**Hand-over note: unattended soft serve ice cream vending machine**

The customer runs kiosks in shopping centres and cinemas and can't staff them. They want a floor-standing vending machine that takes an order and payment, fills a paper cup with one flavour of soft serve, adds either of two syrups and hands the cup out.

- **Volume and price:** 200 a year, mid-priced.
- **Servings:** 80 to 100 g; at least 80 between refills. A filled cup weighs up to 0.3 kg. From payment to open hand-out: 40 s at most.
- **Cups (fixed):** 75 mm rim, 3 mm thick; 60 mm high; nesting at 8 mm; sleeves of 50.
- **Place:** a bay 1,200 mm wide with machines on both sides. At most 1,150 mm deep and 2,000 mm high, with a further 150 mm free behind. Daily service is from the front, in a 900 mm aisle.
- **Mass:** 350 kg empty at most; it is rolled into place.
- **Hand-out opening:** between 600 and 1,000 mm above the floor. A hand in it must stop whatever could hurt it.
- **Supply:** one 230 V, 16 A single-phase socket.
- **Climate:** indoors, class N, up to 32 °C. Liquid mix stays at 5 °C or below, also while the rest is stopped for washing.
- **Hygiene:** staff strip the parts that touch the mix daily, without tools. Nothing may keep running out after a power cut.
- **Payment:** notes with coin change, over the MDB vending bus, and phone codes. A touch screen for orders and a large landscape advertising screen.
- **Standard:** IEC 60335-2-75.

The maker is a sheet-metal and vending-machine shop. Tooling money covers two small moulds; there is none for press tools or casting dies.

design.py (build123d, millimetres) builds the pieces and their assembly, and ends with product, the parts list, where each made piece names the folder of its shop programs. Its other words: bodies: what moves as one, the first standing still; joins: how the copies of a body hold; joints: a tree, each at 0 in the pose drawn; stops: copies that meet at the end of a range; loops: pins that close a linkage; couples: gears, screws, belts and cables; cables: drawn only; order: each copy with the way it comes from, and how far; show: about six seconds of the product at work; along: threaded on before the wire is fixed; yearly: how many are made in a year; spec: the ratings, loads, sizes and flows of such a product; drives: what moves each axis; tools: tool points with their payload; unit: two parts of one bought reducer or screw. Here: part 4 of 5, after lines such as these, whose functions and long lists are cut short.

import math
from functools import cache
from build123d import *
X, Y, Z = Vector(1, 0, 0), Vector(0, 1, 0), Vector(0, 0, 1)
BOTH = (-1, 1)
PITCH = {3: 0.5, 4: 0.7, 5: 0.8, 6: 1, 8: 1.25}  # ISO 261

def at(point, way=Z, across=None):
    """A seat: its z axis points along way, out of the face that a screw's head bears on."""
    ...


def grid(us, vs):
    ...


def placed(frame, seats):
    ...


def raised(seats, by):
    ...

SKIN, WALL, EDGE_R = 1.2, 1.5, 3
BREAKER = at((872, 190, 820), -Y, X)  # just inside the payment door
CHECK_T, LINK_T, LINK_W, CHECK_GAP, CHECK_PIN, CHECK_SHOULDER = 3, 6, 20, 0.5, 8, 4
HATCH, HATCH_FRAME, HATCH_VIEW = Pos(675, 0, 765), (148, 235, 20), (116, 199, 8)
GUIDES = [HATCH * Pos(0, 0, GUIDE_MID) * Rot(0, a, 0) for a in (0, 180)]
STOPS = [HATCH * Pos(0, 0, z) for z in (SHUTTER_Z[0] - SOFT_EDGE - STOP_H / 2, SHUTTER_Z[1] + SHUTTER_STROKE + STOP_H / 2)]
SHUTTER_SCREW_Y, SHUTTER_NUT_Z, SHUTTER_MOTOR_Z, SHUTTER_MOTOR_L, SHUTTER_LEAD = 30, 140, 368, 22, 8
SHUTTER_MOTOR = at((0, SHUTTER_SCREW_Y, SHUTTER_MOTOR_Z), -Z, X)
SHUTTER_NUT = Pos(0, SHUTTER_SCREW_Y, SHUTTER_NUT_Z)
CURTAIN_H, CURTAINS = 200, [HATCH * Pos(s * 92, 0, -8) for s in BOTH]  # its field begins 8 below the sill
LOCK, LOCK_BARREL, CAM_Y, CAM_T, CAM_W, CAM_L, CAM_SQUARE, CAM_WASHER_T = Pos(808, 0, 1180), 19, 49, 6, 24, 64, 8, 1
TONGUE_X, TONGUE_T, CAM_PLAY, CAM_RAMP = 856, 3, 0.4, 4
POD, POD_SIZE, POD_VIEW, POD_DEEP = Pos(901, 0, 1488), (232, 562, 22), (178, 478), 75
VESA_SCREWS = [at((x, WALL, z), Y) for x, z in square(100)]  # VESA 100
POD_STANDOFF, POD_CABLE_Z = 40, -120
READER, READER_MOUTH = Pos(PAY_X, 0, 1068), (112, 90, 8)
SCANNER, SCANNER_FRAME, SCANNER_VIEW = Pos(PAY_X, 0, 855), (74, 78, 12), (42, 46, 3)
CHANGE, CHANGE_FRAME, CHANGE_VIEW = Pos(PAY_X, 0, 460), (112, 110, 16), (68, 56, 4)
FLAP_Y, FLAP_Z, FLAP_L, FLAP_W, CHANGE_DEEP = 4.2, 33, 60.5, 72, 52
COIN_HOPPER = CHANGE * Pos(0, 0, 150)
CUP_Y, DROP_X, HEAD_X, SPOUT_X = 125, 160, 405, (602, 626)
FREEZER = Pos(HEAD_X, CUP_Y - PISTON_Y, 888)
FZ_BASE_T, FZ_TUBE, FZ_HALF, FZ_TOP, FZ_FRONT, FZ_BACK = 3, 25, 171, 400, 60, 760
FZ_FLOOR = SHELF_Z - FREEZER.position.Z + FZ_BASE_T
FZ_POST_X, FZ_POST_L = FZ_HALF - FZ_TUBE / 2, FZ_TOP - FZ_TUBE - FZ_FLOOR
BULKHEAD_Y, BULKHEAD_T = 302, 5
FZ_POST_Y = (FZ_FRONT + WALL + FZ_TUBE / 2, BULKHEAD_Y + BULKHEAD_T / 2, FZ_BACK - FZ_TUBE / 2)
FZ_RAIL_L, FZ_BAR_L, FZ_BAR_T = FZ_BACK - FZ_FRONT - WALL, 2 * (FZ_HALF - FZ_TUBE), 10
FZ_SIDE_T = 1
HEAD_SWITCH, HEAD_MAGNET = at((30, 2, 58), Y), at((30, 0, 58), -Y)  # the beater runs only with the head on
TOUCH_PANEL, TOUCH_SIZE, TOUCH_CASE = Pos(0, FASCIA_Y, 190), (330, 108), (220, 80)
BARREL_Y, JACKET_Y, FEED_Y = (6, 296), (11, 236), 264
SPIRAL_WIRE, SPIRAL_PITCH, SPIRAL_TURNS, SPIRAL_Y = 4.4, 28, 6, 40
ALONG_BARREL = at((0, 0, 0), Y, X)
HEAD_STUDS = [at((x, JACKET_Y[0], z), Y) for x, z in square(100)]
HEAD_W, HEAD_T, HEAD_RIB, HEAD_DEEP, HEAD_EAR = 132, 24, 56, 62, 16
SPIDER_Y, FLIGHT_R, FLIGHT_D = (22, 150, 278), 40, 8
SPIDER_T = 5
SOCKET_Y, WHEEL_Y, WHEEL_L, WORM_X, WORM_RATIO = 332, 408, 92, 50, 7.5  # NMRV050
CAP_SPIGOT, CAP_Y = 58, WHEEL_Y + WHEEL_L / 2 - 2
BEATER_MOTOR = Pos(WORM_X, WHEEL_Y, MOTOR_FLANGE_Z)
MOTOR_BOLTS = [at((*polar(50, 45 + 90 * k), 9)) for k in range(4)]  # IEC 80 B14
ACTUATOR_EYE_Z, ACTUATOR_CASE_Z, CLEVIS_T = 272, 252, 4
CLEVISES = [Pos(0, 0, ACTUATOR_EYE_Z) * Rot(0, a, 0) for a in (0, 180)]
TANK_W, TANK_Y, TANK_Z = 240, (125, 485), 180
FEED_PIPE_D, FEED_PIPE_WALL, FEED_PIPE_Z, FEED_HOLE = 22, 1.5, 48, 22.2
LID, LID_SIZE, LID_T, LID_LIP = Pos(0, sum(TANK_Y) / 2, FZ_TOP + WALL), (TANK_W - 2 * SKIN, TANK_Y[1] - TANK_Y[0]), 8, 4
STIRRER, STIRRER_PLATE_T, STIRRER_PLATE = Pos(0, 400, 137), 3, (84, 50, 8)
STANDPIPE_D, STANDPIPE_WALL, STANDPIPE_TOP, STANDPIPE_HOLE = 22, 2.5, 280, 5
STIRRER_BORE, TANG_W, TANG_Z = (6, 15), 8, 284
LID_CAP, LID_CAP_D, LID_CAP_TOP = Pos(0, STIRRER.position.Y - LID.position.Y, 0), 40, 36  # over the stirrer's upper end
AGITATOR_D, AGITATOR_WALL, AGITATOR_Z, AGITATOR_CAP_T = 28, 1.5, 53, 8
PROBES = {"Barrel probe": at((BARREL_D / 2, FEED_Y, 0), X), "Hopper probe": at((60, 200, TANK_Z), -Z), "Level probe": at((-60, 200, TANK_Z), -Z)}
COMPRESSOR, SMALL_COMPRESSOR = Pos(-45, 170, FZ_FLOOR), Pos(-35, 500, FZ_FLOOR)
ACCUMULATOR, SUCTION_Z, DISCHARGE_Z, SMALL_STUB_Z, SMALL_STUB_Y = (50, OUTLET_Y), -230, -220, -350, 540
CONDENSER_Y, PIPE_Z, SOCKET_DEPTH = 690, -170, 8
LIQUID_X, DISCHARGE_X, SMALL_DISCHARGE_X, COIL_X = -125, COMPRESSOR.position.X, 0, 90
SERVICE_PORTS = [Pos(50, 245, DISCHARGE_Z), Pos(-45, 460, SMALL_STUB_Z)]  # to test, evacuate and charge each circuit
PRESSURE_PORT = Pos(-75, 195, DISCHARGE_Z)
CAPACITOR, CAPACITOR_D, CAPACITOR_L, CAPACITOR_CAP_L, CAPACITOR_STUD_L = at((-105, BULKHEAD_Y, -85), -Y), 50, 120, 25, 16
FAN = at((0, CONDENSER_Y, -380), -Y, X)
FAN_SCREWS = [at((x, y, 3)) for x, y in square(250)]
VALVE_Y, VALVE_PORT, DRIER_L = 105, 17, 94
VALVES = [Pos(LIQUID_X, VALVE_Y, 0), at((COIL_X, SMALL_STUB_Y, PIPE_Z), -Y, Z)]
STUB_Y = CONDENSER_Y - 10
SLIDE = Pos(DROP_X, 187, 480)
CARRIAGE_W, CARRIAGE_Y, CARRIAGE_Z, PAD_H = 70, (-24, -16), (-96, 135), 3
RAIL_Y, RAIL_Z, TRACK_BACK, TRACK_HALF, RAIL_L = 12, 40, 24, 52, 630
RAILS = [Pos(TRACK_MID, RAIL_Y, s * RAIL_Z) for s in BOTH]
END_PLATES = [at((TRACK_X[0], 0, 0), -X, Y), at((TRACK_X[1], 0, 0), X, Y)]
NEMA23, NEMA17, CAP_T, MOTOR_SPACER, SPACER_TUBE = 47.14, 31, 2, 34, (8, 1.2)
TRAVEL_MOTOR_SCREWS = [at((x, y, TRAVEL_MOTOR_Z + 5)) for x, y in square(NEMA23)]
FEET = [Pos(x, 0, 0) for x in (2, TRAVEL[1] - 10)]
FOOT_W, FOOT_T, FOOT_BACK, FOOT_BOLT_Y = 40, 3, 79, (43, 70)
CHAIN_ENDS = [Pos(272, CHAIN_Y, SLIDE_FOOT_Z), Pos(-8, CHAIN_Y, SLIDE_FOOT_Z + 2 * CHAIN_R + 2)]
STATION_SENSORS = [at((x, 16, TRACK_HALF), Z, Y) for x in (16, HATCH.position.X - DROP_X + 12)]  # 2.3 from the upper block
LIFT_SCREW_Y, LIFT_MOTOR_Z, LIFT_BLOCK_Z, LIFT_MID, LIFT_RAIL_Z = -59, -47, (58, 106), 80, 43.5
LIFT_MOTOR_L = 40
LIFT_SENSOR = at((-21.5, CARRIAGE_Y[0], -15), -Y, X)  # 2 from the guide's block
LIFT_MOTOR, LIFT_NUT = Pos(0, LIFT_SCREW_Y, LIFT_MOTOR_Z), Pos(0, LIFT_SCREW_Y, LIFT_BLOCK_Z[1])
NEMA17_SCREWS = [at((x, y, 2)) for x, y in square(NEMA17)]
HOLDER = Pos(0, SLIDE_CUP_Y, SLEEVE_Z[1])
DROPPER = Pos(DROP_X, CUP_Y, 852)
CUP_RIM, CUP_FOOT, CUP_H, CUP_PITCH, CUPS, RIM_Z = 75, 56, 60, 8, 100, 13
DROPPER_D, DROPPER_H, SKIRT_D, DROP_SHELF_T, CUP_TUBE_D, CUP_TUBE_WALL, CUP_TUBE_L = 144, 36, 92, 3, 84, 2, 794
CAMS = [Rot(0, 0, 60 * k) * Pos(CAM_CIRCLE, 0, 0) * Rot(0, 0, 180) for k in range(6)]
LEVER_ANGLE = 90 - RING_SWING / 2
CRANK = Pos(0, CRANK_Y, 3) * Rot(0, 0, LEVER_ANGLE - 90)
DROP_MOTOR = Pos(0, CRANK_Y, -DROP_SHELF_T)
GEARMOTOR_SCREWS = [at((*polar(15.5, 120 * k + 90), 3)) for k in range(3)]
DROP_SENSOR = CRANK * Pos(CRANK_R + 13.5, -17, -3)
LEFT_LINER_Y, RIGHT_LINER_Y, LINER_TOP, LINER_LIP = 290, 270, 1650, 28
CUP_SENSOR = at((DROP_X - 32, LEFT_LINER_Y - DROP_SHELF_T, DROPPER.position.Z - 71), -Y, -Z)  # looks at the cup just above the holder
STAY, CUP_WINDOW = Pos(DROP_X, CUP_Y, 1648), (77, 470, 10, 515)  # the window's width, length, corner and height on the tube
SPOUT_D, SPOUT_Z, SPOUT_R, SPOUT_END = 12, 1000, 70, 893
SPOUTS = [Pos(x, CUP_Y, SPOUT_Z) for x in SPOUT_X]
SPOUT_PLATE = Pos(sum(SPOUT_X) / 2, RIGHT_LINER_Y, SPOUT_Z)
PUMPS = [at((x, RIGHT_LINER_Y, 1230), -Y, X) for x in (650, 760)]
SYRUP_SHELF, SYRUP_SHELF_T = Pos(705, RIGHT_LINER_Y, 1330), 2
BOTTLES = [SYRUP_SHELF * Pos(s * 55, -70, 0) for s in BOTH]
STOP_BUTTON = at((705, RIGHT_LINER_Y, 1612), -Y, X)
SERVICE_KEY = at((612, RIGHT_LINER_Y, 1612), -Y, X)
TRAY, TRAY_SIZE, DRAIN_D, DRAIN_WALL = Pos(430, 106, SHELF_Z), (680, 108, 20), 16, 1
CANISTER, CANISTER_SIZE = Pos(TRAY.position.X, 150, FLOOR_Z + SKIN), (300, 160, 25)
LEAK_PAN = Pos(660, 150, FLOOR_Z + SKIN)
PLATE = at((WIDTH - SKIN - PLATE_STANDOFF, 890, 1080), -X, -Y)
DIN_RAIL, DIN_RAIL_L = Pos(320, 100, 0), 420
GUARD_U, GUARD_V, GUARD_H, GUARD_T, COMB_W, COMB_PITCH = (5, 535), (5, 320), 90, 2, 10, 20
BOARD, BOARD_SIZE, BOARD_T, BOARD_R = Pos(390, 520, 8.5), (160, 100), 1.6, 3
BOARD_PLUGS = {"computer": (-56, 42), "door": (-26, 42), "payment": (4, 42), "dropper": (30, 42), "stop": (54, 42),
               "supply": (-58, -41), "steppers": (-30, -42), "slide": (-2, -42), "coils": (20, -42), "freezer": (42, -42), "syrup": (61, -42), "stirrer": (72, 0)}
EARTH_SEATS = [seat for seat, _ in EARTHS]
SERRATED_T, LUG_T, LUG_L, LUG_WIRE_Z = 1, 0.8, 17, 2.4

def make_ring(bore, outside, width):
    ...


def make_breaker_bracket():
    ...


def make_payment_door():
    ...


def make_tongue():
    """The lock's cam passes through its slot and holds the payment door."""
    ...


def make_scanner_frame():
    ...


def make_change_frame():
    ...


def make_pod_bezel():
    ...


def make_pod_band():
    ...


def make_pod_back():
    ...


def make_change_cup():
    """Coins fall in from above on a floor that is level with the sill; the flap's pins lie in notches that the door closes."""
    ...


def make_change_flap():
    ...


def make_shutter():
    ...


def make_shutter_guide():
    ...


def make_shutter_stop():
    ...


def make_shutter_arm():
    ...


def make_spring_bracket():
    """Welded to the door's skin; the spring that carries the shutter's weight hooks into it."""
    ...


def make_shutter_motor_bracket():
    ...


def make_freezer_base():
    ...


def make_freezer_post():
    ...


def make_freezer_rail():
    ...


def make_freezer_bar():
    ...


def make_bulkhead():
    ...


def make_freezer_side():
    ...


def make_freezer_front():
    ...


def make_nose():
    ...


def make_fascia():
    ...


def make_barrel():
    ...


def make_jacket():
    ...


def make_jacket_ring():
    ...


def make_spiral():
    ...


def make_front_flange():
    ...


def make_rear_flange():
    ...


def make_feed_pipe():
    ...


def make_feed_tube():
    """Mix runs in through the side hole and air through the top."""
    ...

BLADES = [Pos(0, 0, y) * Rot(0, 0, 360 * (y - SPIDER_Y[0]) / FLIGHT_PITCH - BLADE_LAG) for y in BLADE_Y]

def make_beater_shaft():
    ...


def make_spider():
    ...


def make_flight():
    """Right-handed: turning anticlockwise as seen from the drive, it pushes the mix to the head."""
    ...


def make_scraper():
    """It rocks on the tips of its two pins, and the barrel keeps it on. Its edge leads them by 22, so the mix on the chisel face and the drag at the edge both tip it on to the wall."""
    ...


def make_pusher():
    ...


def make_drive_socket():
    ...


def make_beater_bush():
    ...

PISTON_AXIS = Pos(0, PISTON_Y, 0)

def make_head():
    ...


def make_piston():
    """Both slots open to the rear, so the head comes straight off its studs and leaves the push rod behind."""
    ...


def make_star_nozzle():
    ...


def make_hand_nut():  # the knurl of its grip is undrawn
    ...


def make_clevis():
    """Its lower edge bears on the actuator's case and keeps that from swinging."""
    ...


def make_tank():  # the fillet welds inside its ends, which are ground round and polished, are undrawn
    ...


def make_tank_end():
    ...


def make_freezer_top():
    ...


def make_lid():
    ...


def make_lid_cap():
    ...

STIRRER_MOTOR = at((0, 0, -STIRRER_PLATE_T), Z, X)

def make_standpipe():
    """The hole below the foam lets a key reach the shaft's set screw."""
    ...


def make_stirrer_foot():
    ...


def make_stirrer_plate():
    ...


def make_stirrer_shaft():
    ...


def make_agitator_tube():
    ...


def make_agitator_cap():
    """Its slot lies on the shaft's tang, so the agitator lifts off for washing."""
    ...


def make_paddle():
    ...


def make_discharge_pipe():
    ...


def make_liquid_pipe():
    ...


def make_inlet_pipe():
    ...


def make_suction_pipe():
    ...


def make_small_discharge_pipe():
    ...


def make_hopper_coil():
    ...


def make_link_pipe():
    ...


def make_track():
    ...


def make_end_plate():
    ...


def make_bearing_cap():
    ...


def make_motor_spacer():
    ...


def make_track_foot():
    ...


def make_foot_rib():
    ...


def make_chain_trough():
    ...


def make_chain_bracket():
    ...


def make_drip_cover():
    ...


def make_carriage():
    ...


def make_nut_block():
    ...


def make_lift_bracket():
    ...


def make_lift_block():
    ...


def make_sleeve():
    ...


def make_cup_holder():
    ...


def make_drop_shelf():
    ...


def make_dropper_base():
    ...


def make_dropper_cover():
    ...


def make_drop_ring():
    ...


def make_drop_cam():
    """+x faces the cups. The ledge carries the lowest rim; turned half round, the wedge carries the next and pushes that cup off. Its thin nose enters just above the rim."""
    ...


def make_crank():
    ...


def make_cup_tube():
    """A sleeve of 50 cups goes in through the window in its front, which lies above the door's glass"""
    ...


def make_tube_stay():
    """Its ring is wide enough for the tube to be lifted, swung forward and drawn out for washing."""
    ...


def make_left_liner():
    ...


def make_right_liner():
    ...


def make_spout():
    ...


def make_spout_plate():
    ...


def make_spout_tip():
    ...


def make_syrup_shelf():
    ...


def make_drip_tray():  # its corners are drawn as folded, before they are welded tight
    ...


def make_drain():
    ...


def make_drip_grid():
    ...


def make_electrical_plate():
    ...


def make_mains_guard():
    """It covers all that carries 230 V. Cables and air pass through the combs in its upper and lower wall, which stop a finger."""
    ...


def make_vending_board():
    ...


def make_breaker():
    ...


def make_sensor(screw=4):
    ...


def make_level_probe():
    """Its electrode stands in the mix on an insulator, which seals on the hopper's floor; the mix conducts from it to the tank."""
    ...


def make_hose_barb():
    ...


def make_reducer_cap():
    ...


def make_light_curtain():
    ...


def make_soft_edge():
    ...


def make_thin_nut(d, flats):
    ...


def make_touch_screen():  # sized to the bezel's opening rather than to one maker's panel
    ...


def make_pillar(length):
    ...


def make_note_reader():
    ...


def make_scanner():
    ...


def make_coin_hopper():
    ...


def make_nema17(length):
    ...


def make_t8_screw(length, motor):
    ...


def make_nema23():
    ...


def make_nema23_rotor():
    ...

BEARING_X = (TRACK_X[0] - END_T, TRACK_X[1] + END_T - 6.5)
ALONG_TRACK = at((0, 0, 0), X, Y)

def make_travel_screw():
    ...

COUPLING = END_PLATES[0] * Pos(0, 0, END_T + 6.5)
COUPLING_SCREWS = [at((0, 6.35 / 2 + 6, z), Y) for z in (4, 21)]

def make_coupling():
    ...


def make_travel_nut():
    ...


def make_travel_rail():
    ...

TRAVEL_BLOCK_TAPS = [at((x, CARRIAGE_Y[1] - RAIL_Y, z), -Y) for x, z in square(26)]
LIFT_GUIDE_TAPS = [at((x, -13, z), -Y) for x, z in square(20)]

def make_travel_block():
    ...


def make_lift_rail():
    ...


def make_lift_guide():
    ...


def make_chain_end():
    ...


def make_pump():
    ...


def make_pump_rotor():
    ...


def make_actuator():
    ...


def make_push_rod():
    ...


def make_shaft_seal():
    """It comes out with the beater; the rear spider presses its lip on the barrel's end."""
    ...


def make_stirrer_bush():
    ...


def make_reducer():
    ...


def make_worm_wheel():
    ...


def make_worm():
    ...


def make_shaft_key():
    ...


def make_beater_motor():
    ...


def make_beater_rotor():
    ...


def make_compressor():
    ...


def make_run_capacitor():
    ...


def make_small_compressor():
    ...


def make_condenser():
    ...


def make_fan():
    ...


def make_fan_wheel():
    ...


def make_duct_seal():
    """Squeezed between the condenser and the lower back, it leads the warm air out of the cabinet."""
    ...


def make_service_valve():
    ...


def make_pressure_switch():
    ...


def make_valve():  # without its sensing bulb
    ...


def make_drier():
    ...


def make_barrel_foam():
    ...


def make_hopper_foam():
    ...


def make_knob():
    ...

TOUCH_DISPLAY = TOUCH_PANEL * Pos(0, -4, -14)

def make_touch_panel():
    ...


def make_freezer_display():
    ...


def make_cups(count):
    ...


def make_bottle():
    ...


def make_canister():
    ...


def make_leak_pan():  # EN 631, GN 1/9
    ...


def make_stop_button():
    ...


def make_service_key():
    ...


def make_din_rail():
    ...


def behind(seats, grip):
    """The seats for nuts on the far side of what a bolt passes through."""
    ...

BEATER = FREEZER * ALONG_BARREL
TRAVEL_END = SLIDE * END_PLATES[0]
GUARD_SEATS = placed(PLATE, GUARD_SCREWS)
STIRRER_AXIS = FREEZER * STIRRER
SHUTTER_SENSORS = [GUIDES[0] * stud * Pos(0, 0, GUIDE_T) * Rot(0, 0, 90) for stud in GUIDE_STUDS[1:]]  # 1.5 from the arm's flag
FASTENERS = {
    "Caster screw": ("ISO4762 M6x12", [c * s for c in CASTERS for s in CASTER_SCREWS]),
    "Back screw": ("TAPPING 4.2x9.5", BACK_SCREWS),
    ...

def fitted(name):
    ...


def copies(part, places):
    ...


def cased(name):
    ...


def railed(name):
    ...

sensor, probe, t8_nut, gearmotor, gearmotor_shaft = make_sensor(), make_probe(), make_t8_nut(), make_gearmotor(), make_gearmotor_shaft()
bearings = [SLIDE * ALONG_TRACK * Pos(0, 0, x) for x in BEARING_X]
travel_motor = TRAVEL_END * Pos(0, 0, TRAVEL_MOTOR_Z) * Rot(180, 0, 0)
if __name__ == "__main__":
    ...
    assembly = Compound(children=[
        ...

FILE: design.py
        HATCH * make_shutter(),  # Shutter-1
        HATCH * make_soft_edge(),  # Soft edge-1
        HATCH * make_shutter_arm(),  # Shutter arm-1
        *fitted("Shutter screw"),  # Shutter screw
        *copies(make_shutter_guide(), GUIDES),  # Shutter guide
        *copies(make_shutter_stop(), STOPS),  # Shutter stop
        *copies(sensor, SHUTTER_SENSORS),  # Shutter switch
        *fitted("Guide stud"),  # Guide stud
        *fitted("Long guide stud"),  # Long guide stud
        *fitted("Guide nut"),  # Guide nut
        HATCH * make_shutter_motor_bracket(),  # Shutter motor bracket-1
        HATCH * make_spring_bracket(),  # Spring bracket-1
        HATCH * SHUTTER_MOTOR * make_nema17(SHUTTER_MOTOR_L),  # Shutter motor-1
        HATCH * SHUTTER_MOTOR * make_t8_screw(245, SHUTTER_MOTOR_L),  # Shutter spindle-1
        HATCH * SHUTTER_NUT * t8_nut,  # Shutter nut-1
        *fitted("Shutter motor screw"),  # Shutter motor screw
        *fitted("Shutter nut screw"),  # Shutter nut screw
        *copies(make_light_curtain(), CURTAINS),  # Light curtain

        Location() * make_payment_door(),  # Payment door-1
        Pos(TONGUE_X, 0, LOCK.position.Z) * make_tongue(),  # Tongue-1
        *fitted("Payment stud"),  # Payment stud
        *fitted("Payment nut"),  # Payment nut
        POD * make_pod_band(),  # Pod band-1
        POD * make_pod_back(),  # Pod back-1
        POD * make_pod_bezel(),  # Pod bezel-1
        POD * make_touch_screen(),  # Touch screen-1
        *copies(make_pillar(POD_STANDOFF), raised(placed(POD, VESA_SCREWS), -POD_STANDOFF - 2 * WALL)),  # Pillar
        *fitted("Pod nut"),  # Pod nut
        *fitted("Pod screw"),  # Pod screw
        *fitted("VESA screw"),  # VESA screw
        READER * make_note_reader(),  # Note reader-1
        SCANNER * make_scanner(),  # Code scanner-1
        SCANNER * make_scanner_frame(),  # Scanner frame-1
        CHANGE * make_change_frame(),  # Change frame-1

        CHANGE * make_change_cup(),  # Change cup-1
        CHANGE * Pos(0, FLAP_Y, FLAP_Z) * make_change_flap(),  # Change flap-1
        COIN_HOPPER * make_coin_hopper(),  # Coin hopper-1

        FREEZER * make_freezer_base(),  # Freezer base-1
        *copies(make_freezer_post(), [FREEZER * Pos(s * FZ_POST_X, y, FZ_FLOOR) for s, y in grid(BOTH, FZ_POST_Y)]),  # Freezer post
        *copies(make_freezer_rail(), [FREEZER * at((s * FZ_POST_X, FZ_FRONT + WALL, FZ_TOP - FZ_TUBE / 2), Y, Z) for s in BOTH]),  # Freezer rail
        FREEZER * at((-FZ_BAR_L / 2, FZ_FRONT + WALL + FZ_BAR_T / 2, ACTUATOR_EYE_Z), X, Y) * make_freezer_bar(),  # Freezer bar-1
        FREEZER * make_bulkhead(),  # Bulkhead-1
        *fitted("Freezer bolt"),  # Freezer bolt
        *fitted("Freezer nut"),  # Freezer nut
        *copies(make_freezer_side(), [FREEZER * Pos(x, 0, 0) for x in (-FZ_HALF - FZ_SIDE_T, FZ_HALF)]),  # Freezer side
        FREEZER * make_freezer_front(),  # Freezer front-1
        FREEZER * make_nose(),  # Nose-1
        FREEZER * make_fascia(),  # Fascia-1
        FREEZER * TOUCH_PANEL * make_touch_panel(),  # Touch panel-1
        FREEZER * TOUCH_DISPLAY * make_freezer_display(),  # Freezer display-1
        *fitted("Side screw"),  # Side screw
        *fitted("Fascia screw"),  # Fascia screw
        *fitted("Panel screw"),  # Panel screw
        BEATER * Pos(0, 0, BARREL_Y[0]) * make_barrel(),  # Barrel-1
        BEATER * Pos(0, 0, SPIRAL_Y) * make_spiral(),  # Spiral-1
        BEATER * Pos(0, 0, JACKET_Y[0]) * make_jacket(),  # Jacket-1
        BEATER * Pos(0, 0, JACKET_Y[1]) * make_jacket_ring(),  # Jacket ring-1
        BEATER * make_front_flange(),  # Front flange-1
        BEATER * Pos(0, 0, BULKHEAD_Y) * make_rear_flange(),  # Rear flange-1
        FREEZER * Pos(0, FEED_Y, FEED_PIPE_Z) * make_feed_pipe(),  # Feed pipe-1
        FREEZER * make_barrel_foam(),  # Barrel foam-1
        BEATER * Pos(0, 0, SPIDER_Y[-1] + SPIDER_T / 2) * make_shaft_seal(),  # Shaft seal-1
        *fitted("Drive bolt"),  # Drive bolt
        FREEZER * make_reducer(),  # Reducer-1
        BEATER * Pos(0, 0, CAP_Y) * make_reducer_cap(),  # Reducer cap-1
        BEATER * Pos(0, 0, WHEEL_Y) * make_worm_wheel(),  # Worm wheel-1
        FREEZER * BEATER_MOTOR * make_worm(),  # Worm-1
        FREEZER * BEATER_MOTOR * make_beater_motor(),  # Beater motor-1
        FREEZER * BEATER_MOTOR * make_beater_rotor(),  # Beater rotor-1
        *fitted("Motor bolt"),  # Motor bolt
        BEATER * Pos(0, 0, SOCKET_Y) * make_drive_socket(),  # Drive socket-1
        BEATER * Pos(0, 0, WHEEL_Y) * make_shaft_key(),  # Shaft key-1
        BEATER * Pos(0, 0, WHEEL_Y + WHEEL_L / 2) * make_ring(8.4, 32, 4),  # Socket washer-1
        *fitted("Socket screw"),  # Socket screw
        BEATER * make_beater_shaft(),  # Beater shaft-1
        *copies(make_spider(), [BEATER * Pos(0, 0, y) for y in SPIDER_Y]),  # Spider
        *copies(make_flight(), [BEATER * Pos(0, 0, SPIDER_Y[0]) * Rot(0, 0, a) for a in (0, 180)]),  # Flight
        *copies(make_scraper(), placed(BEATER, BLADES)),  # Scraper
        *fitted("Blade pin"),  # Blade pin
        *fitted("Large blade pin"),  # Large blade pin
        BEATER * make_pusher(),  # Pusher-1
        *fitted("Pusher pin"),  # Pusher pin
        FREEZER * make_head(),  # Head-1
        BEATER * make_beater_bush(),  # Beater bush-1
        *fitted("Head ring"),  # Head ring
        *fitted("Head magnet"),  # Head magnet
        *fitted("Head stud"),  # Head stud
        *copies(make_hand_nut(), behind(placed(FREEZER, HEAD_STUDS), JACKET_Y[0] + HEAD_T)),  # Hand nut
        FREEZER * PISTON_AXIS * Pos(0, 0, -HEAD_W / 2) * make_star_nozzle(),  # Star nozzle-1
        FREEZER * PISTON_AXIS * make_piston(),  # Piston-1
        *fitted("Piston ring"),  # Piston ring
        FREEZER * PISTON_AXIS * make_actuator(),  # Draw actuator-1
        FREEZER * PISTON_AXIS * make_push_rod(),  # Push rod-1
        *fitted("Draw pin"),  # Draw pin
        *copies(make_clevis(), placed(FREEZER, CLEVISES)),  # Clevis
        *fitted("Clevis bolt"),  # Clevis bolt
        *fitted("Eye bolt"),  # Eye bolt
        *fitted("Eye nut"),  # Eye nut
        FREEZER * make_tank(),  # Tank-1
        *copies(make_tank_end(), [FREEZER * Pos(0, y, 0) for y in (TANK_Y[0] - SKIN, TANK_Y[1])]),  # Tank end
        FREEZER * make_freezer_top(),  # Freezer top-1
        *fitted("Top screw"),  # Top screw
        FREEZER * make_hopper_foam(),  # Hopper foam-1
        FREEZER * Pos(0, FEED_Y, TANK_Z + SKIN) * make_feed_tube(),  # Feed tube-1
        *fitted("Feed ring"),  # Feed ring
        FREEZER * LID * make_lid(),  # Lid-1
        FREEZER * LID * LID_CAP * make_lid_cap(),  # Lid cap-1
        FREEZER * LID * Pos(0, 0, LID_T) * make_knob(),  # Lid knob-1
        STIRRER_AXIS * Pos(0, 0, STIRRER_PLATE_T) * make_standpipe(),  # Standpipe-1
        STIRRER_AXIS * make_stirrer_foot(),  # Stirrer foot-1
        STIRRER_AXIS * Pos(0, 0, STANDPIPE_TOP) * make_stirrer_bush(),  # Stirrer bush-1
        STIRRER_AXIS * make_stirrer_plate(),  # Stirrer plate-1
        STIRRER_AXIS * STIRRER_MOTOR * gearmotor,  # Stirrer motor-1
        STIRRER_AXIS * STIRRER_MOTOR * Rot(0, 0, 180) * gearmotor_shaft,  # Stirrer motor shaft-1
        STIRRER_AXIS * make_stirrer_shaft(),  # Stirrer shaft-1
        STIRRER_AXIS * Pos(0, 0, AGITATOR_Z) * make_agitator_tube(),  # Agitator tube-1
        STIRRER_AXIS * Pos(0, 0, TANG_Z) * make_agitator_cap(),  # Agitator cap-1
        *copies(make_paddle(), [STIRRER_AXIS * Pos(0, 0, AGITATOR_Z) * Rot(0, 0, a) for a in (0, 180)]),  # Paddle
        *fitted("Stirrer stud"),  # Stirrer stud
        *fitted("Stirrer nut"),  # Stirrer nut
        *fitted("Stirrer motor screw"),  # Stirrer motor screw
        *fitted("Stirrer set screw"),  # Stirrer set screw
        FREEZER * PROBES["Barrel probe"] * probe,  # Barrel probe-1
        FREEZER * PROBES["Hopper probe"] * probe,  # Hopper probe-1
        FREEZER * PROBES["Level probe"] * make_level_probe(),  # Level probe-1
        *fitted("Probe nut"),  # Probe nut
        FREEZER * HEAD_SWITCH * probe,  # Head switch-1
        FREEZER * COMPRESSOR * make_compressor(),  # Compressor-1
        FREEZER * SMALL_COMPRESSOR * make_small_compressor(),  # Hopper compressor-1
        *fitted("Compressor stud"),  # Compressor stud
        *fitted("Compressor nut"),  # Compressor nut
        FREEZER * CAPACITOR * make_run_capacitor(),  # Run capacitor-1
        *fitted("Capacitor nut"),  # Capacitor nut
        *copies(make_service_valve(), placed(FREEZER, SERVICE_PORTS)),  # Service valve
        FREEZER * PRESSURE_PORT * make_pressure_switch(),  # Pressure switch-1
        FREEZER * make_condenser(),  # Condenser-1
        *fitted("Condenser screw"),  # Condenser screw
        FREEZER * make_duct_seal(),  # Duct seal-1
        FREEZER * FAN * make_fan(),  # Fan-1
        FREEZER * FAN * make_fan_wheel(),  # Fan wheel-1
        *fitted("Fan screw"),  # Fan screw
        *copies(make_valve(), placed(FREEZER, VALVES)),  # Expansion valve
        *copies(make_drier(), [FREEZER * at((x, STUB_Y, PIPE_Z), -Y) for x in (LIQUID_X, COIL_X)]),  # Drier
        FREEZER * make_discharge_pipe(),  # Discharge pipe-1
        FREEZER * make_liquid_pipe(),  # Liquid pipe-1
        FREEZER * make_inlet_pipe(),  # Inlet pipe-1
        FREEZER * make_suction_pipe(),  # Suction pipe-1
        FREEZER * make_small_discharge_pipe(),  # Small discharge pipe-1
        FREEZER * make_hopper_coil(),  # Hopper coil-1
        FREEZER * at((COIL_X, SMALL_STUB_Y + VALVE_PORT, PIPE_Z), Y) * make_link_pipe(),  # Link pipe-1

        SLIDE * make_track(),  # Track-1
        *copies(make_travel_rail(), placed(SLIDE, RAILS)),  # Travel rail
        *copies(make_travel_block(), [SLIDE * Pos(0, RAIL_Y, s * RAIL_Z) for s in BOTH]),  # Travel block
        *fitted("Rail screw"),  # Rail screw
        *copies(make_end_plate(), placed(SLIDE, END_PLATES)),  # End plate
        *fitted("End screw"),  # End screw
        *fitted("End pad"),  # End pad
        *copies(make_ring(12.6, 22, 7), bearings),  # Bearing outer
        *copies(make_ring(8, 12.5, 7), bearings),  # Bearing inner
        TRAVEL_END * make_bearing_cap(),  # Bearing cap-1
        *fitted("Bearing nut"),  # Bearing nut
        SLIDE * ALONG_TRACK * make_travel_screw(),  # Travel screw-1
        SLIDE * ALONG_TRACK * make_travel_nut(),  # Travel nut-1
        SLIDE * COUPLING * make_coupling(),  # Coupling-1
        *fitted("Coupling screw"),  # Coupling screw
        *copies(make_motor_spacer(), raised(placed(TRAVEL_END, TRAVEL_MOTOR_SCREWS), -MOTOR_SPACER - 5)),  # Motor spacer
        travel_motor * make_nema23(),  # Travel motor-1
        travel_motor * make_nema23_rotor(),  # Travel rotor-1
        *fitted("Travel motor screw"),  # Travel motor screw
        *copies(sensor, placed(SLIDE, STATION_SENSORS)),  # Station switch
        *fitted("Station sensor screw"),  # Station sensor screw
        *copies(make_track_foot(), placed(SLIDE, FEET)),  # Track foot
        *copies(make_foot_rib(), [SLIDE * f * Pos(s * (FOOT_W - FOOT_T) / 2, 0, 0) for f in FEET for s in BOTH]),  # Foot rib
        *fitted("Foot screw"),  # Foot screw
        *fitted("Foot bolt"),  # Foot bolt
        SLIDE * make_chain_trough(),  # Chain trough-1
        SLIDE * make_chain_bracket(),  # Chain bracket-1
        *copies(make_chain_end(), placed(SLIDE, CHAIN_ENDS)),  # Chain end
        *fitted("Chain screw"),  # Chain screw
        *fitted("Chain bracket screw"),  # Chain bracket screw
        SLIDE * make_drip_cover(),  # Drip cover-1
        *fitted("Cover screw"),  # Cover screw
        SLIDE * make_nut_block(),  # Nut block-1
        *fitted("Travel nut screw"),  # Travel nut screw
        SLIDE * make_carriage(),  # Carriage-1
        *fitted("Block screw"),  # Block screw
        *fitted("Nut block screw"),  # Nut block screw
        SLIDE * Pos(0, CARRIAGE_Y[0], LIFT_RAIL_Z) * make_lift_rail(),  # Lift rail-1
        SLIDE * Pos(0, CARRIAGE_Y[0], LIFT_MID) * make_lift_guide(),  # Lift guide-1
        *fitted("Lift rail screw"),  # Lift rail screw
        *fitted("Lift stop"),  # Lift stop
        SLIDE * LIFT_SENSOR * sensor,  # Lift switch-1
        *fitted("Lift sensor screw"),  # Lift sensor screw
        SLIDE * make_lift_bracket(),  # Lift bracket-1
        *fitted("Lift bracket screw"),  # Lift bracket screw
        *fitted("Lift pad"),  # Lift pad
        SLIDE * LIFT_MOTOR * make_nema17(LIFT_MOTOR_L),  # Lift motor-1
        SLIDE * LIFT_MOTOR * make_t8_screw(180, LIFT_MOTOR_L),  # Lift spindle-1
        SLIDE * LIFT_NUT * t8_nut,  # Lift nut-1
        *fitted("Lift motor screw"),  # Lift motor screw
        SLIDE * make_lift_block(),  # Lift block-1
        *fitted("Lift block screw"),  # Lift block screw
        *fitted("Lift nut screw"),  # Lift nut screw
        SLIDE * make_sleeve(),  # Sleeve-1
        *fitted("Sleeve screw"),  # Sleeve screw
        SLIDE * HOLDER * make_cup_holder(),  # Cup holder-1
        *fitted("Holder screw"),  # Holder screw
        *fitted("Holder nut"),  # Holder nut

        DROPPER * make_drop_shelf(),  # Drop shelf-1
        *fitted("Drop shelf screw"),  # Drop shelf screw
        DROPPER * make_dropper_base(),  # Dropper base-1
        DROPPER * make_drop_ring(),  # Drop ring-1
        *copies(make_drop_cam(), placed(DROPPER, CAMS)),  # Drop cam
        DROPPER * make_dropper_cover(),  # Dropper cover-1
        *fitted("Dropper screw"),  # Dropper screw
        DROPPER * DROP_MOTOR * gearmotor,  # Drop motor-1
        DROPPER * DROP_MOTOR * Rot(0, 0, LEVER_ANGLE - 90) * gearmotor_shaft,  # Drop motor shaft-1
        *fitted("Drop motor screw"),  # Drop motor screw
        DROPPER * CRANK * make_crank(),  # Crank-1
        *fitted("Crank pin"),  # Crank pin
        *fitted("Crank set screw"),  # Crank set screw
        DROPPER * DROP_SENSOR * make_sensor(3),  # Crank switch-1
        CUP_SENSOR * make_sensor(3),  # Cup sensor-1
        *fitted("Drop sensor screw"),  # Drop sensor screw
        DROPPER * Pos(0, 0, DROPPER_H) * make_cup_tube(),  # Cup tube-1
        DROPPER * make_cups(1),  # Cup-1
        DROPPER * Pos(0, 0, CUP_PITCH) * make_cups(CUPS - 1),  # Cups-1
        STAY * make_tube_stay(),  # Tube stay-1
        *fitted("Stay screw"),  # Stay screw

        Location() * make_left_liner(),  # Left liner-1
        Location() * make_right_liner(),  # Right liner-1
        *fitted("Liner stud"),  # Liner stud
        *fitted("Liner nut"),  # Liner nut
        *fitted("Liner screw"),  # Liner screw
        *copies(make_spout(), SPOUTS),  # Spout
        *copies(make_spout_tip(), raised(SPOUTS, SPOUT_END - SPOUT_Z)),  # Spout tip
        *copies(make_hose_barb(), [at((x, RIGHT_LINER_Y + 30, SPOUT_Z), Y) for x in SPOUT_X]),  # Hose barb
        SPOUT_PLATE * make_spout_plate(),  # Spout plate-1
        *fitted("Spout screw"),  # Spout screw
        *copies(make_pump(), PUMPS),  # Syrup pump
        *copies(make_pump_rotor(), PUMPS),  # Pump rotor
        *fitted("Pump screw"),  # Pump screw
        SYRUP_SHELF * make_syrup_shelf(),  # Syrup shelf-1
        *fitted("Syrup shelf screw"),  # Syrup shelf screw
        *copies(make_bottle(), BOTTLES),  # Syrup bottle
        STOP_BUTTON * make_stop_button(),  # Stop button-1
        SERVICE_KEY * make_service_key(),  # Service key-1
        *copies(make_thin_nut(22, 27), behind([STOP_BUTTON, SERVICE_KEY], WALL)),  # Button nut
        TRAY * make_drip_tray(),  # Drip tray-1
        TRAY * Pos(0, 0, -15) * make_drain(),  # Drain-1
        TRAY * Pos(0, 0, TRAY_SIZE[2]) * make_drip_grid(),  # Drip grid-1
        CANISTER * make_canister(),  # Waste canister-1
        LEAK_PAN * make_leak_pan(),  # Leak pan-1

        PLATE * make_electrical_plate(),  # Electrical plate-1
        *fitted("Plate stud"),  # Plate stud
        *fitted("Plate nut"),  # Plate nut
        *cased("Mains filter"),  # Mains filter
        *cased("24 V supply"),  # 24 V supply
        *cased("12 V supply"),  # 12 V supply
        *cased("Stepper driver"),  # Stepper driver
        *cased("Computer"),  # Computer
        *cased("MDB adapter"),  # MDB adapter
        PLATE * DIN_RAIL * make_din_rail(),  # DIN rail-1
        Location() * make_breaker_bracket(),  # Breaker bracket-1
        BREAKER * make_breaker(),  # Breaker-1
        *fitted("Breaker screw"),  # Breaker screw
        *railed("Terminal block"),  # Terminal block
        *railed("Contactor"),  # Contactor
        *railed("Stop relay"),  # Stop relay
        *railed("Hatch relay"),  # Hatch relay
        *railed("Buffer"),  # Buffer
        *railed("Current transducer"),  # Current transducer
        PLATE * make_mains_guard(),  # Mains guard-1
        *copies(make_pillar(GUARD_H), raised(GUARD_SEATS, -GUARD_T - GUARD_H)),  # Guard pillar
        *fitted("Guard nut"),  # Guard nut
        *fitted("Guard screw"),  # Guard screw
        *fitted("Unit screw"),  # Unit screw
        PLATE * BOARD * make_vending_board(),  # Vending board-1
        *fitted("Board standoff"),  # Board standoff
        *fitted("Board screw"),  # Board screw
    ])


# The product

def made(material, finish, *names):
    return {n: {"folder": n.lower().replace(" ", "_"), "material": material, "finish": finish} for n in names}


def bought(what, finish, material, grams, threads=(), **more):
    return {"bought": what, "finish": finish, "material": material, "grams": grams, **({"threads": threads} if threads else {}), **more}


def thread(seats, d, z0, z1, male=False, pitch=None):
    return [{"male": male, "d": d, "pitch": pitch or PITCH[d], "from": list((s * Pos(0, 0, z0)).position), "to": list((s * Pos(0, 0, z1)).position)} for s in seats]


def fastener(kind):
    return {"bought": kind, **({"finish": "white silicone", "material": "silicone"} if kind.startswith("ORING") else {})}


def each(name, *numbers):
    return [f"{name}-{k}" for k in numbers or range(1, len(FASTENERS[name][1]) + 1)]


def named(*names):
    return [n if n[0] == "@" or n[-1].isdigit() else n + "-1" for n in names]


def put(names, way=None, travel=None, **more):
    step = {"put": named(*names.split(", ")) if isinstance(names, str) else names, **more}
    return {**step, "from": list(way), "travel": travel} if way is not None else step


def led(names, *moves):
    return put(names, path=[[round(v, 3) + 0.0 for v in m] for m in moves])


def driven(name, *numbers, travel=None, back=False):
    """Steps that put fasteners in along their own axes, those of one direction together."""
    kind, seats = FASTENERS[name]
    length = float(kind.partition("x")[2] or 16)
    ways = {}
    for copy in each(name, *numbers):
        way = seats[int(copy.rpartition("-")[2]) - 1].z_axis.direction * (-1 if back else 1)
        ways.setdefault(tuple(round(v, 6) + 0.0 for v in way), []).append(copy)
    return [put(names, way, travel or length + 6) for way, names in ways.items()]


def reached(name, out, *aside):
    """Fasteners that are brought in from the side, by moves that may depend on their place, and then along their axes."""
    seats = FASTENERS[name][1]
    return [led(copy, s.z_axis.direction * out, *[m(s.position) if callable(m) else m for m in aside]) for copy, s in zip(each(name), seats)]


def earthed(k):
    """Washer, ring terminal and nut go on an earth stud."""
    way = [round(v, 6) + 0.0 for v in EARTH_SEATS[k - 1].z_axis.direction]
    return [put(f"Earth {name}-{k}", way, 12) for name in ("washer", "lug", "nut")]


def lug(k, out=0):
    return point(EARTH_SEATS[k - 1], LUG_L + out, 0, SERRATED_T + LUG_WIRE_Z)


def outward(middle, by):
    return lambda p: X * math.copysign(by, p.X - middle)


def group(name, *steps):
    return {"group": name, "steps": list(steps)}


def members(*steps):
    return [n for s in steps for n in (members(*s["steps"]) if "group" in s else s["put"]) if n[0] != "@"]


def joined(how, host, *others):
    return [[n, *named(host), how] for n in named(*others)]


def point(place, *offset):
    return (place * Pos(*offset)).position if offset else place.position


def fz(x, y, z):
    return point(FREEZER, x, y, z)


def pl(u, v, h):
    return point(PLATE, u, v, h)


def plug(name, out):
    """From a socket of the vending board, straight out to the plane x = out."""
    start = point(PLATE * BOARD, *BOARD_PLUGS[name], BOARD_T + 7)
    return start, Vector(out, start.Y, start.Z)


def cable(d, finish, *course, r=None):
    """Corners are rounded to four diameters, or to r. A word names the body that carries what follows, and nothing holds a "free" corner, toward which the cable bows.
    A dict changes some coordinates of the point before."""
    body, corners = "cabinet", []
    for c in course:
        if isinstance(c, str):
            body = c
        else:
            corners.append((body, Vector(*(c.get(k, v) for k, v in zip("xyz", corners[-1][1]))) if isinstance(c, dict) else Vector(c)))
    ways = [(b[1] - a[1]).normalized() for a, b in zip(corners, corners[1:])]
    through = [(*corners[0], ways[0])]
    for (body, corner), into, out in zip(corners[1:], ways, ways[1:]):
        back = (r or 4 * d) * math.tan(math.radians(into.get_angle(out)) / 2)
        through += [(body, corner - into * back, into), (body, corner + out * back, out)] if back > 0.1 else [(body, corner, out)]
    return {"d": d, "finish": finish, "through": [[b, [round(v, 1) for v in p], [round(v, 3) for v in w]] for b, p, w in [*through, (*corners[-1], ways[-1])] if b != "free"]}


def hinge_loop(door, x, top, low):
    """From the cabinet to a door. Both ties lie near the hinge's axis, one far above the other; the bow between them has 40 of slack or more, and the door's swing takes 30 at most."""
    return (x, 55, top), dict(z=top - 50), "free", (x, 40 + 0.6 * (top - low), (top + low) / 2), door, (x, 22, low)


def joint(name, kind, on, moves, place, axis, span=None, **more):
    return {"name": name, "type": kind, "on": on, "moves": moves, "at": list(place), "axis": list(axis), **({"range": list(span)} if span else {}), **more}


def drive(name, fixed, moving, rated, peak, speed, **more):
    return {"joint": name, "by": named(fixed, moving), "rated": rated, "peak": peak, "speed": speed, **more}


def stop(name, value, *between):
    return {"joint": name, "at": value, "between": named(*between)}


PINK, IVORY, BLACK, GREY = "#f08fb8 paint", "#ebe6da paint", "black paint", "light grey paint"
S235, DC01, INOX, ALU, POM = "mild steel S235", "steel DC01", "stainless steel 304", "aluminium 6061-T6", "acetal (POM)"
ORIGIN = [Location()]
LIFT_DRIVE = "NEMA 17 stepper 0.45 N m 1.7 A with lead screw T8x2, 180 long, and nut"
SHUTTER_DRIVE = "flat NEMA 17 stepper 0.13 N m 1 A with lead screw T8x8, 245 long, and nut"
TRAVEL_MOTOR = "NEMA 23 stepper 1.2 N m 2.8 A"
TRAVEL_SCREW = "lead screw Tr12x12 (P3) with machined ends and flange nut"
TRAVEL_GUIDE, LIFT_GUIDE = "linear guide HGR15 x 630 with block HGH15CA", "linear guide MGN12 x 175 with block MGN12H"
GEARMOTOR = "DC gear motor 37 mm 24 V 12 W, 60 rpm, 1 N m"
ACTUATOR = "linear actuator 24 V 24 W, 30 mm stroke, 300 N, with end switches"
REDUCER = "worm reducer NMRV050 7.5:1 with output flange and drain nipple"
MOTOR = "induction motor IEC 80 B14, 230 V 750 W, 1400 rpm, with thermal cut-out"
PUMP, FAN_NAME, LOCK_NAME = "peristaltic pump with DC gear motor 24 V 10 W", "axial fan 250 mm with external rotor motor 230 V 130 W, 2450 rpm, and guard", "cam lock 19 mm with long barrel"
PANEL = "soft serve controller 24 V 5 W with glass touch panel, LED display and inputs for probes and beater current"
SWITCH = bought("flat inductive switch 24 V NPN, range 4 mm", "black plastic", "PBT-GF30", 10)
PROBE = bought("NTC probe 10k, 6 x 30", "stainless steel", INOX, 6)

pieces = {
    **made(S235, GREY, "Side rail", "Cross rail", "Post", "Bearer", "Slide bearer", "Hinge insert", "Caster plate", "Long check track", "Short check track", "Check lug", "Long check link", "Short check link",
           "Freezer base", "Freezer post", "Freezer rail", "Freezer bar", "Bulkhead"),
    **made(S235, IVORY, "Left hinge bracket", "Right hinge bracket", "Hinge plate", "Hinge pin", "Hinge boss", "Drop shelf"),
    **made(DC01, GREY, "Floor", "Shelf", "Partition", "Stiffener", "Spring bracket", "Tongue", "Retainer", "Track foot", "Foot rib", "Mullion", "Canister guide", "Breaker bracket", "Chain trough"),
    **made(DC01, PINK, "Roof", "Left side", "Right side", "Lower back", "Upper back", "Main door", "Payment door", "Door post", "Frame strip"),
    **made(DC01, BLACK, "Pod band", "Pod back"),
    **made("galvanised steel DX51D", "zinc steel", "Electrical plate"),
    **made("acrylic", "black plastic", "Display bezel", "Window frame", "Hatch frame", "Scanner frame", "Change frame", "Pod bezel"),
    **made("aluminium 5052-H32", "white paint", "Shutter"),
    **made("acrylic", "clear", "Cup tube"),
    **made("PC V0", "clear", "Mains guard"),
    **made("copolyester", "clear", "Head"),
    **made("rubber EPDM", "black rubber", "Window gasket"),
    **made(INOX, "stainless steel", "Lock cam", "Change cup", "Shutter arm", "Shutter motor bracket", "Freezer side", "Freezer front", "Nose", "Fascia", "Barrel", "Jacket",
           "Jacket ring", "Front flange", "Rear flange", "Feed pipe", "Feed tube", "Drive socket", "Beater shaft", "Spider", "Flight", "Hand nut", "Clevis", "Tank",
           "Tank end", "Freezer top", "Standpipe", "Stirrer foot", "Stirrer plate", "Stirrer shaft", "Agitator tube", "Agitator cap", "Paddle",
           "Bearing cap", "Drip cover", "Chain bracket", "Lift bracket", "Sleeve", "Crank", "Tube stay",
           "Left liner", "Right liner", "Spout", "Spout tip", "Spout plate", "Syrup shelf", "Drip tray", "Drain", "Drip grid"),
    **made("copper", "copper", "Spiral", "Discharge pipe", "Liquid pipe", "Inlet pipe", "Suction pipe", "Small discharge pipe", "Hopper coil", "Link pipe"),
    **made(ALU, "aluminium", "Track", "End plate", "Motor spacer", "Nut block", "Carriage", "Lift block"),
    **made(POM, "white plastic", "Shutter guide", "Shutter stop", "Scraper", "Pusher", "Beater bush", "Star nozzle", "Piston", "Lid", "Lid cap"),
    **made(POM, "#e8700f plastic", "Cup holder"),
    **made("ABS", "#55585e plastic", "Dropper base", "Dropper cover"),
    **made("PA12", "white plastic", "Drop ring", "Drop cam", "Change flap"),
    **made("FR4", "green plastic", "Vending board"),
    **{name: fastener(kind) for name, (kind, _) in FASTENERS.items()},
    **{name: {"bought": FASTENERS[name][0], "finish": PINK} for name in ("Door stud", "Guide stud", "Long guide stud", "Payment stud", "Liner stud", "Plate stud")},
    **{name: {"bought": FASTENERS[name][0], "finish": "stainless steel", "material": "stainless steel 316"}
       for name in ("Blade pin", "Large blade pin", "Pusher pin", "Draw pin", "Stirrer set screw", "Head stud")},
    **dict.fromkeys(("Hinge bolt", "Top bolt"), bought("button-head security screw M6 x 16, with a pin in its socket", "zinc steel", "bolt steel 23MnB4", 4.5, thread(ORIGIN, 6, 0, -16, True))),
    "Caster": bought("levelling caster GD-60F, 250 kg", IVORY, "aluminium A380", 700),
    "Hinge bush": bought("flanged plain bush 12 x 14 x 14", "dark grey plastic", POM, 1),
    "Check screw": bought("low-head shoulder screw 8 x 4, M6 x 6, with locking patch", "stainless steel", INOX, 7, thread(ORIGIN, 6, 0, -LINK_T, True)),
    "Cable bush": bought("snap bush for a 48 mm hole", "black plastic", "PA6", 5),
    "Small bush": bought("snap bush for a 24 mm hole in 1.5 mm sheet", "black plastic", "PA6", 2),
    "Pod bush": bought("snap bush for a 24 mm hole in 3 mm sheet", "black plastic", "PA6", 2),
    "Earth washer": bought("serrated lock washer DIN 6798 A 4.3", "zinc steel", "spring steel", 0.2),
    "Earth lug": bought("ring terminal M4, 2.5 mm2", "nickel", "copper", 1),
    "Door seal": bought("self-adhesive sponge strip 16 x 11", "light grey rubber", "foam", 36),
    "Edge seal": bought("self-adhesive sponge strip 16 x 11", "light grey rubber", "foam", 20),
    "Hinge seal": bought("self-adhesive sponge strip 10 x 11", "light grey rubber", "foam", 23),
    "Duct seal": bought("self-adhesive sponge frame 12 x 30", "dark grey rubber", "foam", 45),
    "Soft edge": bought("self-adhesive soft lip 3 x 12", "white silicone", "silicone", 5),
    "Display": bought("open-frame LCD monitor 26 in, 12 V 40 W", "#5d8785 plastic", DC01, 5500),
    "Touch screen": bought("bar-type touch monitor 20 in, 12 V 18 W, VESA 100", "#e9e6f6 plastic", DC01, 2600, thread(VESA_SCREWS, 4, -POD_STANDOFF - 2 * WALL, -POD_STANDOFF - 2 * WALL - 8)),
    "Pillar": bought("hexagon pillar M4 x 40, male and female", "brass", "brass C360", 13, thread(ORIGIN, 4, 0, -6, True) + thread(ORIGIN, 4, POD_STANDOFF, POD_STANDOFF - 10)),
    "Guard pillar": bought("hexagon pillar M4 x 90, male and female", "brass", "brass C360", 30, thread(ORIGIN, 4, 0, -6, True) + thread(ORIGIN, 4, GUARD_H, GUARD_H - 10)),
    "Window": bought("toughened glass 540 x 470 x 5", "clear", "glass", 3170),
    "Lamp": bought("LED bar 24 V 6 W", "white plastic", ALU, 110),
    "Junction box": bought("junction box with keyed plugs", "light grey plastic", "ABS V0", 70),
    "Light curtain": bought("safety light curtain 24 V 2 W, 200 high, for fingers, two outputs, sender or receiver", "#d9a018 paint", ALU, 185),
    "Lock": bought(LOCK_NAME, "chrome", "zinc", 240, thread([ALONG_BARREL], LOCK_BARREL, CAM_Y - 0.3, 0, True, 1)),
    "Lock plug": bought(LOCK_NAME, "chrome", "brass C360", 55, thread([ALONG_BARREL], 4, CAM_Y + CAM_T - 0.2, CAM_Y - 8)),
    "Cam washer": bought("large washer ISO 7093 4.3 x 12 x 1", "zinc steel", "mild steel S235", 0.8),
    "Lock nut": bought("lock nut M19x1", "zinc steel", S235, 7, thread(ORIGIN, LOCK_BARREL, 0, 4, pitch=1)),
    "Key": bought("key of the cam lock", "nickel", "nickel silver", 10),
    "Key ring": bought("split key ring 20", "nickel", "spring steel", 1),
    "Note reader": bought("MDB note validator with stacker, 24 V 20 W", "black plastic", "PC-ABS", 1250),
    "Code scanner": bought("QR code scanner, USB, 5 V 2 W", "#f6dde2 plastic", "PC-ABS", 120),
    "Coin hopper": bought("MDB coin hopper 24 V 12 W, with its own controller", "black plastic", "ABS", 900),
    "Door switch": bought("coded magnetic safety switch 24 V 0.2 A, two channels, range 12 mm", "black plastic", "PBT-GF30", 10),
    "Door magnet": bought("self-adhesive coded magnet", "black plastic", "PBT-GF30", 8),
    **dict.fromkeys(("Shutter switch", "Station switch", "Lift switch", "Crank switch"), SWITCH),
    "Cup sensor": bought("flat reflective light sensor 24 V NPN, range 150 mm", "black plastic", "PBT-GF30", 10),
    **dict.fromkeys(("Barrel probe", "Hopper probe"), PROBE),
    "Level probe": bought("conductive level electrode M10x1 with sealing insulator, 5 V", "stainless steel", "stainless steel 316", 18, thread(ORIGIN, 10, 0, 12, True, 1)),
    "Head switch": bought("two-channel reed switch 24 V 0.2 A, 6 x 30", "black plastic", "PBT-GF30", 5),

    "Shutter motor": bought(SHUTTER_DRIVE, BLACK, DC01, 120, thread(NEMA17_SCREWS, 3, -2, -7)),
    "Shutter spindle": bought(SHUTTER_DRIVE, "stainless steel", INOX, 115),
    "Shutter nut": bought(SHUTTER_DRIVE, "brass", "brass C360", 12),
    "Lift motor": bought(LIFT_DRIVE, BLACK, DC01, 240, thread(NEMA17_SCREWS, 3, -2, -7)),
    "Lift spindle": bought(LIFT_DRIVE, "stainless steel", INOX, 120),
    "Lift nut": bought(LIFT_DRIVE, "brass", "brass C360", 12),
    "Lift rail": bought(LIFT_GUIDE, "steel", "stainless steel 420", 115),
    "Lift guide": bought(LIFT_GUIDE, "steel", "stainless steel 420", 54, thread(LIFT_GUIDE_TAPS, 3, 0, -3.8)),
    "Travel motor": bought(TRAVEL_MOTOR, BLACK, DC01, 520),
    "Travel rotor": bought(TRAVEL_MOTOR, "steel", "steel C45", 190),
    "Coupling": bought("beam coupling 20 x 25, bores 6.35", "aluminium", "aluminium 7075-T6", 18, thread(COUPLING_SCREWS, 4, 0.6, -6.6)),
    "Travel screw": bought(TRAVEL_SCREW, "stainless steel", INOX, 480, thread(ORIGIN, 8, BEARING_X[0] - 6, BEARING_X[0] + 1, True, 1)),
    "Travel nut": bought(TRAVEL_SCREW, "brass", "phosphor bronze", 90),
    "Travel rail": bought(TRAVEL_GUIDE, "steel", "bearing steel 100Cr6", 915),
    "Travel block": bought(TRAVEL_GUIDE, "steel", "bearing steel 100Cr6", 180, thread(TRAVEL_BLOCK_TAPS, 4, 0, -5.5)),
    "Chain end": bought("end link of a drag chain 10 x 10, bend radius 28, 400 long", "black plastic", "PA6-GF30", 25),
    "Bearing outer": {"bought": "BEARING 608"},
    "Bearing inner": {"bought": "BEARING 608"},
    **dict.fromkeys(("Drop motor", "Stirrer motor"), bought(GEARMOTOR, "steel", DC01, 200, thread(GEARMOTOR_SCREWS, 3, -3, -9))),
    **dict.fromkeys(("Drop motor shaft", "Stirrer motor shaft"), bought(GEARMOTOR, "steel", INOX, 8)),
    "Syrup pump": bought(PUMP, "white plastic", "PA6", 260),
    "Pump rotor": bought(PUMP, "blue plastic", POM, 30),
    "Draw actuator": bought(ACTUATOR, "aluminium", ALU, 520),
    "Push rod": bought(ACTUATOR, "stainless steel", INOX, 70),
    "Reducer": bought(REDUCER, "#3f6fa8 paint", "aluminium A380", 2400),
    "Worm wheel": bought(REDUCER, "bronze", "phosphor bronze", 900),
    "Worm": bought(REDUCER, "steel", "case-hardening steel 16MnCr5", 600),
    "Reducer cap": bought("protective cap for size 050 hollow shaft", "black plastic", "PP", 14),
    "Beater motor": bought(MOTOR, "#3f6fa8 paint", "aluminium A380", 8200, thread(MOTOR_BOLTS, 6, -9, -19)),
    "Beater rotor": bought(MOTOR, "steel", "steel C45", 3300),
    "Shaft key": bought("parallel key DIN 6885 A 8 x 7 x 50", "steel", "steel C45", 21),
    "Socket washer": bought("shaft end washer 8.4 x 32 x 4", "stainless steel", INOX, 23),
    "Shaft seal": bought("bell seal for a 20 mm beater shaft, food grade", "white silicone", "silicone", 8),
    "Stirrer bush": bought("flanged plain bush 14 x 18 x 14, food grade", "white plastic", POM, 2),
    "Compressor": bought("rotary compressor R404A 1.5 hp, 230 V 1100 W, with accumulator, mounts and thermal cut-out", BLACK, S235, 15500),
    "Run capacitor": bought("run capacitor CBB65 35 uF 450 V with stud M8 and terminal cap", "aluminium", "PP", 220, thread(ORIGIN, 8, 0, -CAPACITOR_STUD_L, True)),
    "Hopper compressor": bought("hermetic compressor R134a 0.25 hp, 230 V 180 W, with mounts and thermal cut-out", BLACK, S235, 8000),
    "Condenser": bought("finned condenser with two circuits, 290 x 390", "aluminium", "copper", 5200, thread(placed(FAN, FAN_SCREWS), 4, -3, -13)),
    "Fan": bought(FAN_NAME, BLACK, DC01, 1700),
    "Fan wheel": bought(FAN_NAME, BLACK, DC01, 600),
    "Air filter": bought("washable mesh air filter in a magnetic frame", "black plastic", "PP", 250),
    "Service valve": bought("access valve 1/4 in with copper tail and cap", "brass", "brass CW617N", 25),
    "Pressure switch": bought("high-pressure cut-out 28 bar with copper tail, 24 V 2 A", "black plastic", "brass CW617N", 45),
    "Expansion valve": bought("thermostatic expansion valve, angle, 1/4 in solder ends", "brass", "brass CW617N", 220),
    "Drier": bought("filter drier 1/4 in", "copper", "copper", 45),
    "Barrel foam": bought("two-part polyurethane foam resin, 145 g, with aluminium foil skin", "aluminium", "foam", 145),
    "Hopper foam": bought("two-part polyurethane foam resin, 380 g, with aluminium foil skin", "aluminium", "foam", 380),
    "Lid knob": bought("mushroom knob 30 with stud M6", "black plastic", "PP", 14, thread(ORIGIN, 6, 0, -12, True)),
    "Touch panel": bought(PANEL, "#1c1d1f plastic", "PC", 520),
    "Freezer display": bought(PANEL, "#7fe8e0 plastic", "PC", 12),
    "Cup": bought("paper cup 75 x 60, rim 3, nesting pitch 8", "#f1efe2 plastic", "card", 5.5, prop=True),
    "Cups": bought("99 paper cups 75 x 60, rim 3, nesting pitch 8", "#f1efe2 plastic", "card", 545, prop=True),
    "Hose barb": bought("weld-in hose barb for 6 x 4 hose", "stainless steel", INOX, 6),
    "Syrup bottle": bought("bottle 1.8 L", "white plastic", "HDPE", 120),
    "Waste canister": bought("canister 7 L", "white plastic", "HDPE", 420),
    "Leak pan": bought("gastronorm pan GN 1/9, 65 deep", "white plastic", "PP", 65),
    "Stop button": bought("emergency stop button 22 mm, 2 NC, 24 V 6 A", "red plastic", "PA6 V0", 45, thread(ORIGIN, 22, 0, -16, True, 1)),
    "Service key": bought("key switch 22 mm, 2 NO and 1 NC, 24 V 6 A", "black plastic", "PA6 V0", 60, thread(ORIGIN, 22, 0, -16, True, 1)),
    "Button nut": bought("ring nut M22x1", "black plastic", "PA6", 2, thread(ORIGIN, 22, 0, 4, pitch=1)),
    "Mains inlet": bought("appliance inlet IEC 60320 C20, 250 V 16 A", "black plastic", "PA6 V0", 25),
    "Mains filter": bought("mains filter 250 V 16 A", "steel", DC01, 200),
    "24 V supply": bought("enclosed power supply 230 V to 24 V, 350 W", "aluminium", "aluminium 5052-H32", 760),
    "12 V supply": bought("enclosed power supply 230 V to 12 V, 100 W", "aluminium", "aluminium 5052-H32", 340),
    "Stepper driver": bought("stepper driver DM542, 24 V 4.2 A", BLACK, ALU, 230),
    "Computer": bought("fanless industrial computer with 4G modem, 12 V 15 W", "dark grey paint", ALU, 750),
    "MDB adapter": bought("RS-232 to MDB master adapter, opto-isolated, 24 V 1 W", "black plastic", "ABS V0", 70),
    "DIN rail": bought("DIN rail TS35 x 420", "zinc steel", DC01, 145),
    "Breaker": bought("RCBO 230 V 16 A, 30 mA, two-pole main switch, in a closed case", "white plastic", "PA6 V0", 320),
    "Terminal block": bought("terminal block 4 mm2 for live, neutral and earth", "light grey plastic", "PA6 V0", 110),
    "Contactor": bought("three-pole contactor 230 V 12 A, coil 24 V", "dark grey plastic", "PA6 V0", 330),
    "Current transducer": bought("current transducer 230 V 10 A, output 4 to 20 mA", "light grey plastic", "PA6 V0", 90),
    "Buffer": bought("capacitor buffer 24 V 15 A, 1 kJ, with a contact for mains failure", "aluminium", "aluminium 5052-H32", 550),
    "Hatch relay": bought("safety relay for light curtains 24 V, contacts 10 A", "yellow plastic", "PA6 V0", 160),
    "Stop relay": bought("two-channel safety relay 24 V, contacts 10 A: two instant, one delayed by 3 s", "yellow plastic", "PA6 V0", 280)}

CABINET = group(
    "cabinet",
    put("Cross rail"), put("Side rail", -X, 40), put("Side rail-2", X, 40), put("Cross rail-2", Y, 40),
    put(each("Hinge insert", 1, 2), -X, 35), put(each("Hinge insert", 3, 4), X, 35), put(each("Caster plate", 1, 2, 3, 4), -Z, 20),
    put(each("Post", 1, 2, 3, 4), Z, 40), put("Floor", Z, 1700), put("Canister guide", Z, 30), put(each("Cross rail", 3, 4), Z, 1500), put(each("Bearer", 1, 2) + each("Slide bearer", 1, 2), Z, 40),
    put(each("Hinge insert", 9, 10, 11, 12), Z, 35),
    group("shelf", put("Shelf"), *driven("Freezer nut"), *driven("Earth stud", 2, back=True), put("Chain trough", Z, 20)), put("@shelf", Z, 1500),
    put(each("Side rail", 3, 4), Z, 40), put(each("Cross rail", 5, 6), Z, 40), put(each("Hinge insert", 5, 6, 7, 8), Z, 35),
    put("Long check track, Short check track", -Y, 220), group("partition", put("Partition"), put("Breaker bracket", X, 20)), put("@partition", -Y, 320),
    group("left side", put("Left side"), *driven("Liner stud", back=True)), put("@left side", -X, 80),
    group("right side", put("Right side"), *driven("Plate stud", back=True)), put("@right side", X, 80), put("Roof", Z, 20),
    put(each("Frame strip", 1, 2), -Y, 20), put("Mullion", -Y, 20))
MAIN_DOOR = group(
    "main door",
    put("Main door"), *driven("Door stud", back=True), *driven("Guide stud", back=True), *driven("Long guide stud", back=True),
    put(each("Hinge boss", 1, 2), Y, 40), put("Door post", Y, 40),
    put(each("Stiffener", 1, 2), Y, 40), put("Check lug, Spring bracket", Y, 40), put("Hinge seal", Y, 20),
    *driven("Earth stud", 3, back=True), *earthed(3), put("Hinge bush", -Z, 20), put("Hinge bush-2", Z, 20), put("Display bezel, Window frame, Hatch frame", -Y, 20),
    put("Window gasket", Y, 40), put("Window", Y, 40), put("Window gasket-2", Y, 40), put(each("Retainer", 1, 2), Y, 40),
    group("shutter", put("Shutter"), put("Soft edge", -Z, 10), put("Shutter arm", Y, 10), *driven("Shutter screw")), put("@shutter", Y, 40),
    put(each("Shutter guide", 1, 2), Y, 40), put(each("Shutter stop", 1, 2), Y, 40), put(each("Shutter switch", 1, 2), Y, 20), *driven("Guide nut"),
    put("Display, Shutter motor bracket, Junction box, Light curtain-1, Light curtain-2", Y, 50), *driven("Door nut"),
    put("Shutter motor, Shutter spindle, Shutter nut", Y, 50), *driven("Shutter motor screw"), *driven("Shutter nut screw"),
    put("Door magnet", Y, 30), put("Lamp", Y, 20), *driven("Lamp screw"), put("Lock, Lock plug", -Y, 60), put("Lock nut", Y, 55), put("Lock cam", Y, 10), put("Cam washer", Y, 10), *driven("Cam screw"))
PAYMENT_DOOR = group(
    "payment door",
    put("Payment door"), *driven("Payment stud", back=True), put("Hinge boss-3, Hinge boss-4, Tongue, Check lug-2", Y, 40), put("Door post-2", Y, 40), put("Hinge seal-2", Y, 20),
    put("Hinge bush-3", -Z, 20), put("Hinge bush-4", Z, 20),
    *driven("Earth stud", 4, back=True), *earthed(4), put("Scanner frame, Change frame", -Y, 20), put("Change flap", Y, 40), put("Change cup, Coin hopper, Code scanner, Note reader", Y, 50), *driven("Payment nut"),
    group("pod", put("Pod back"), *driven("Pod nut"), put("Pod band", -Y, 20)), put("@pod", -Y, 20), *driven("Pod screw"), put("Pod bush", Y, 15),
    group("screen", put("Touch screen"), put(each("Pillar", 1, 2, 3, 4), Y, 15), put("Pod bezel", -Y, 15)), put("@screen", -Y, 85), *driven("VESA screw"))
BEATER_STEPS = group(
    "beater",
    put("Beater shaft"), put("Spider-2", -Y, 180), put("Spider", -Y, 50), put("Spider-3", Y, 90), put("Flight, Flight-2", -Y, 300),
    *driven("Blade pin", back=True), *driven("Large blade pin", back=True), put("Pusher", -Y, 30), *driven("Pusher pin"), put("Shaft seal", Y, 90),
    *[led(f"Scraper-{k + 1}", (BEATER * blade).x_axis.direction * 30) for k, blade in enumerate(BLADES)])
AGITATOR_STEPS = group("agitator", put("Agitator tube"), put("Agitator cap", Z, 20), put("Paddle", X, 20), put("Paddle-2", -X, 20))
FREEZER_STEPS = group(
    "freezer",
    put("Freezer base"), *driven("Compressor stud", back=True), put(each("Freezer post", 1, 2, 3, 4, 5, 6), Z, 30), put("Bulkhead", Z, 550), put("Freezer bar", -Y, 30),
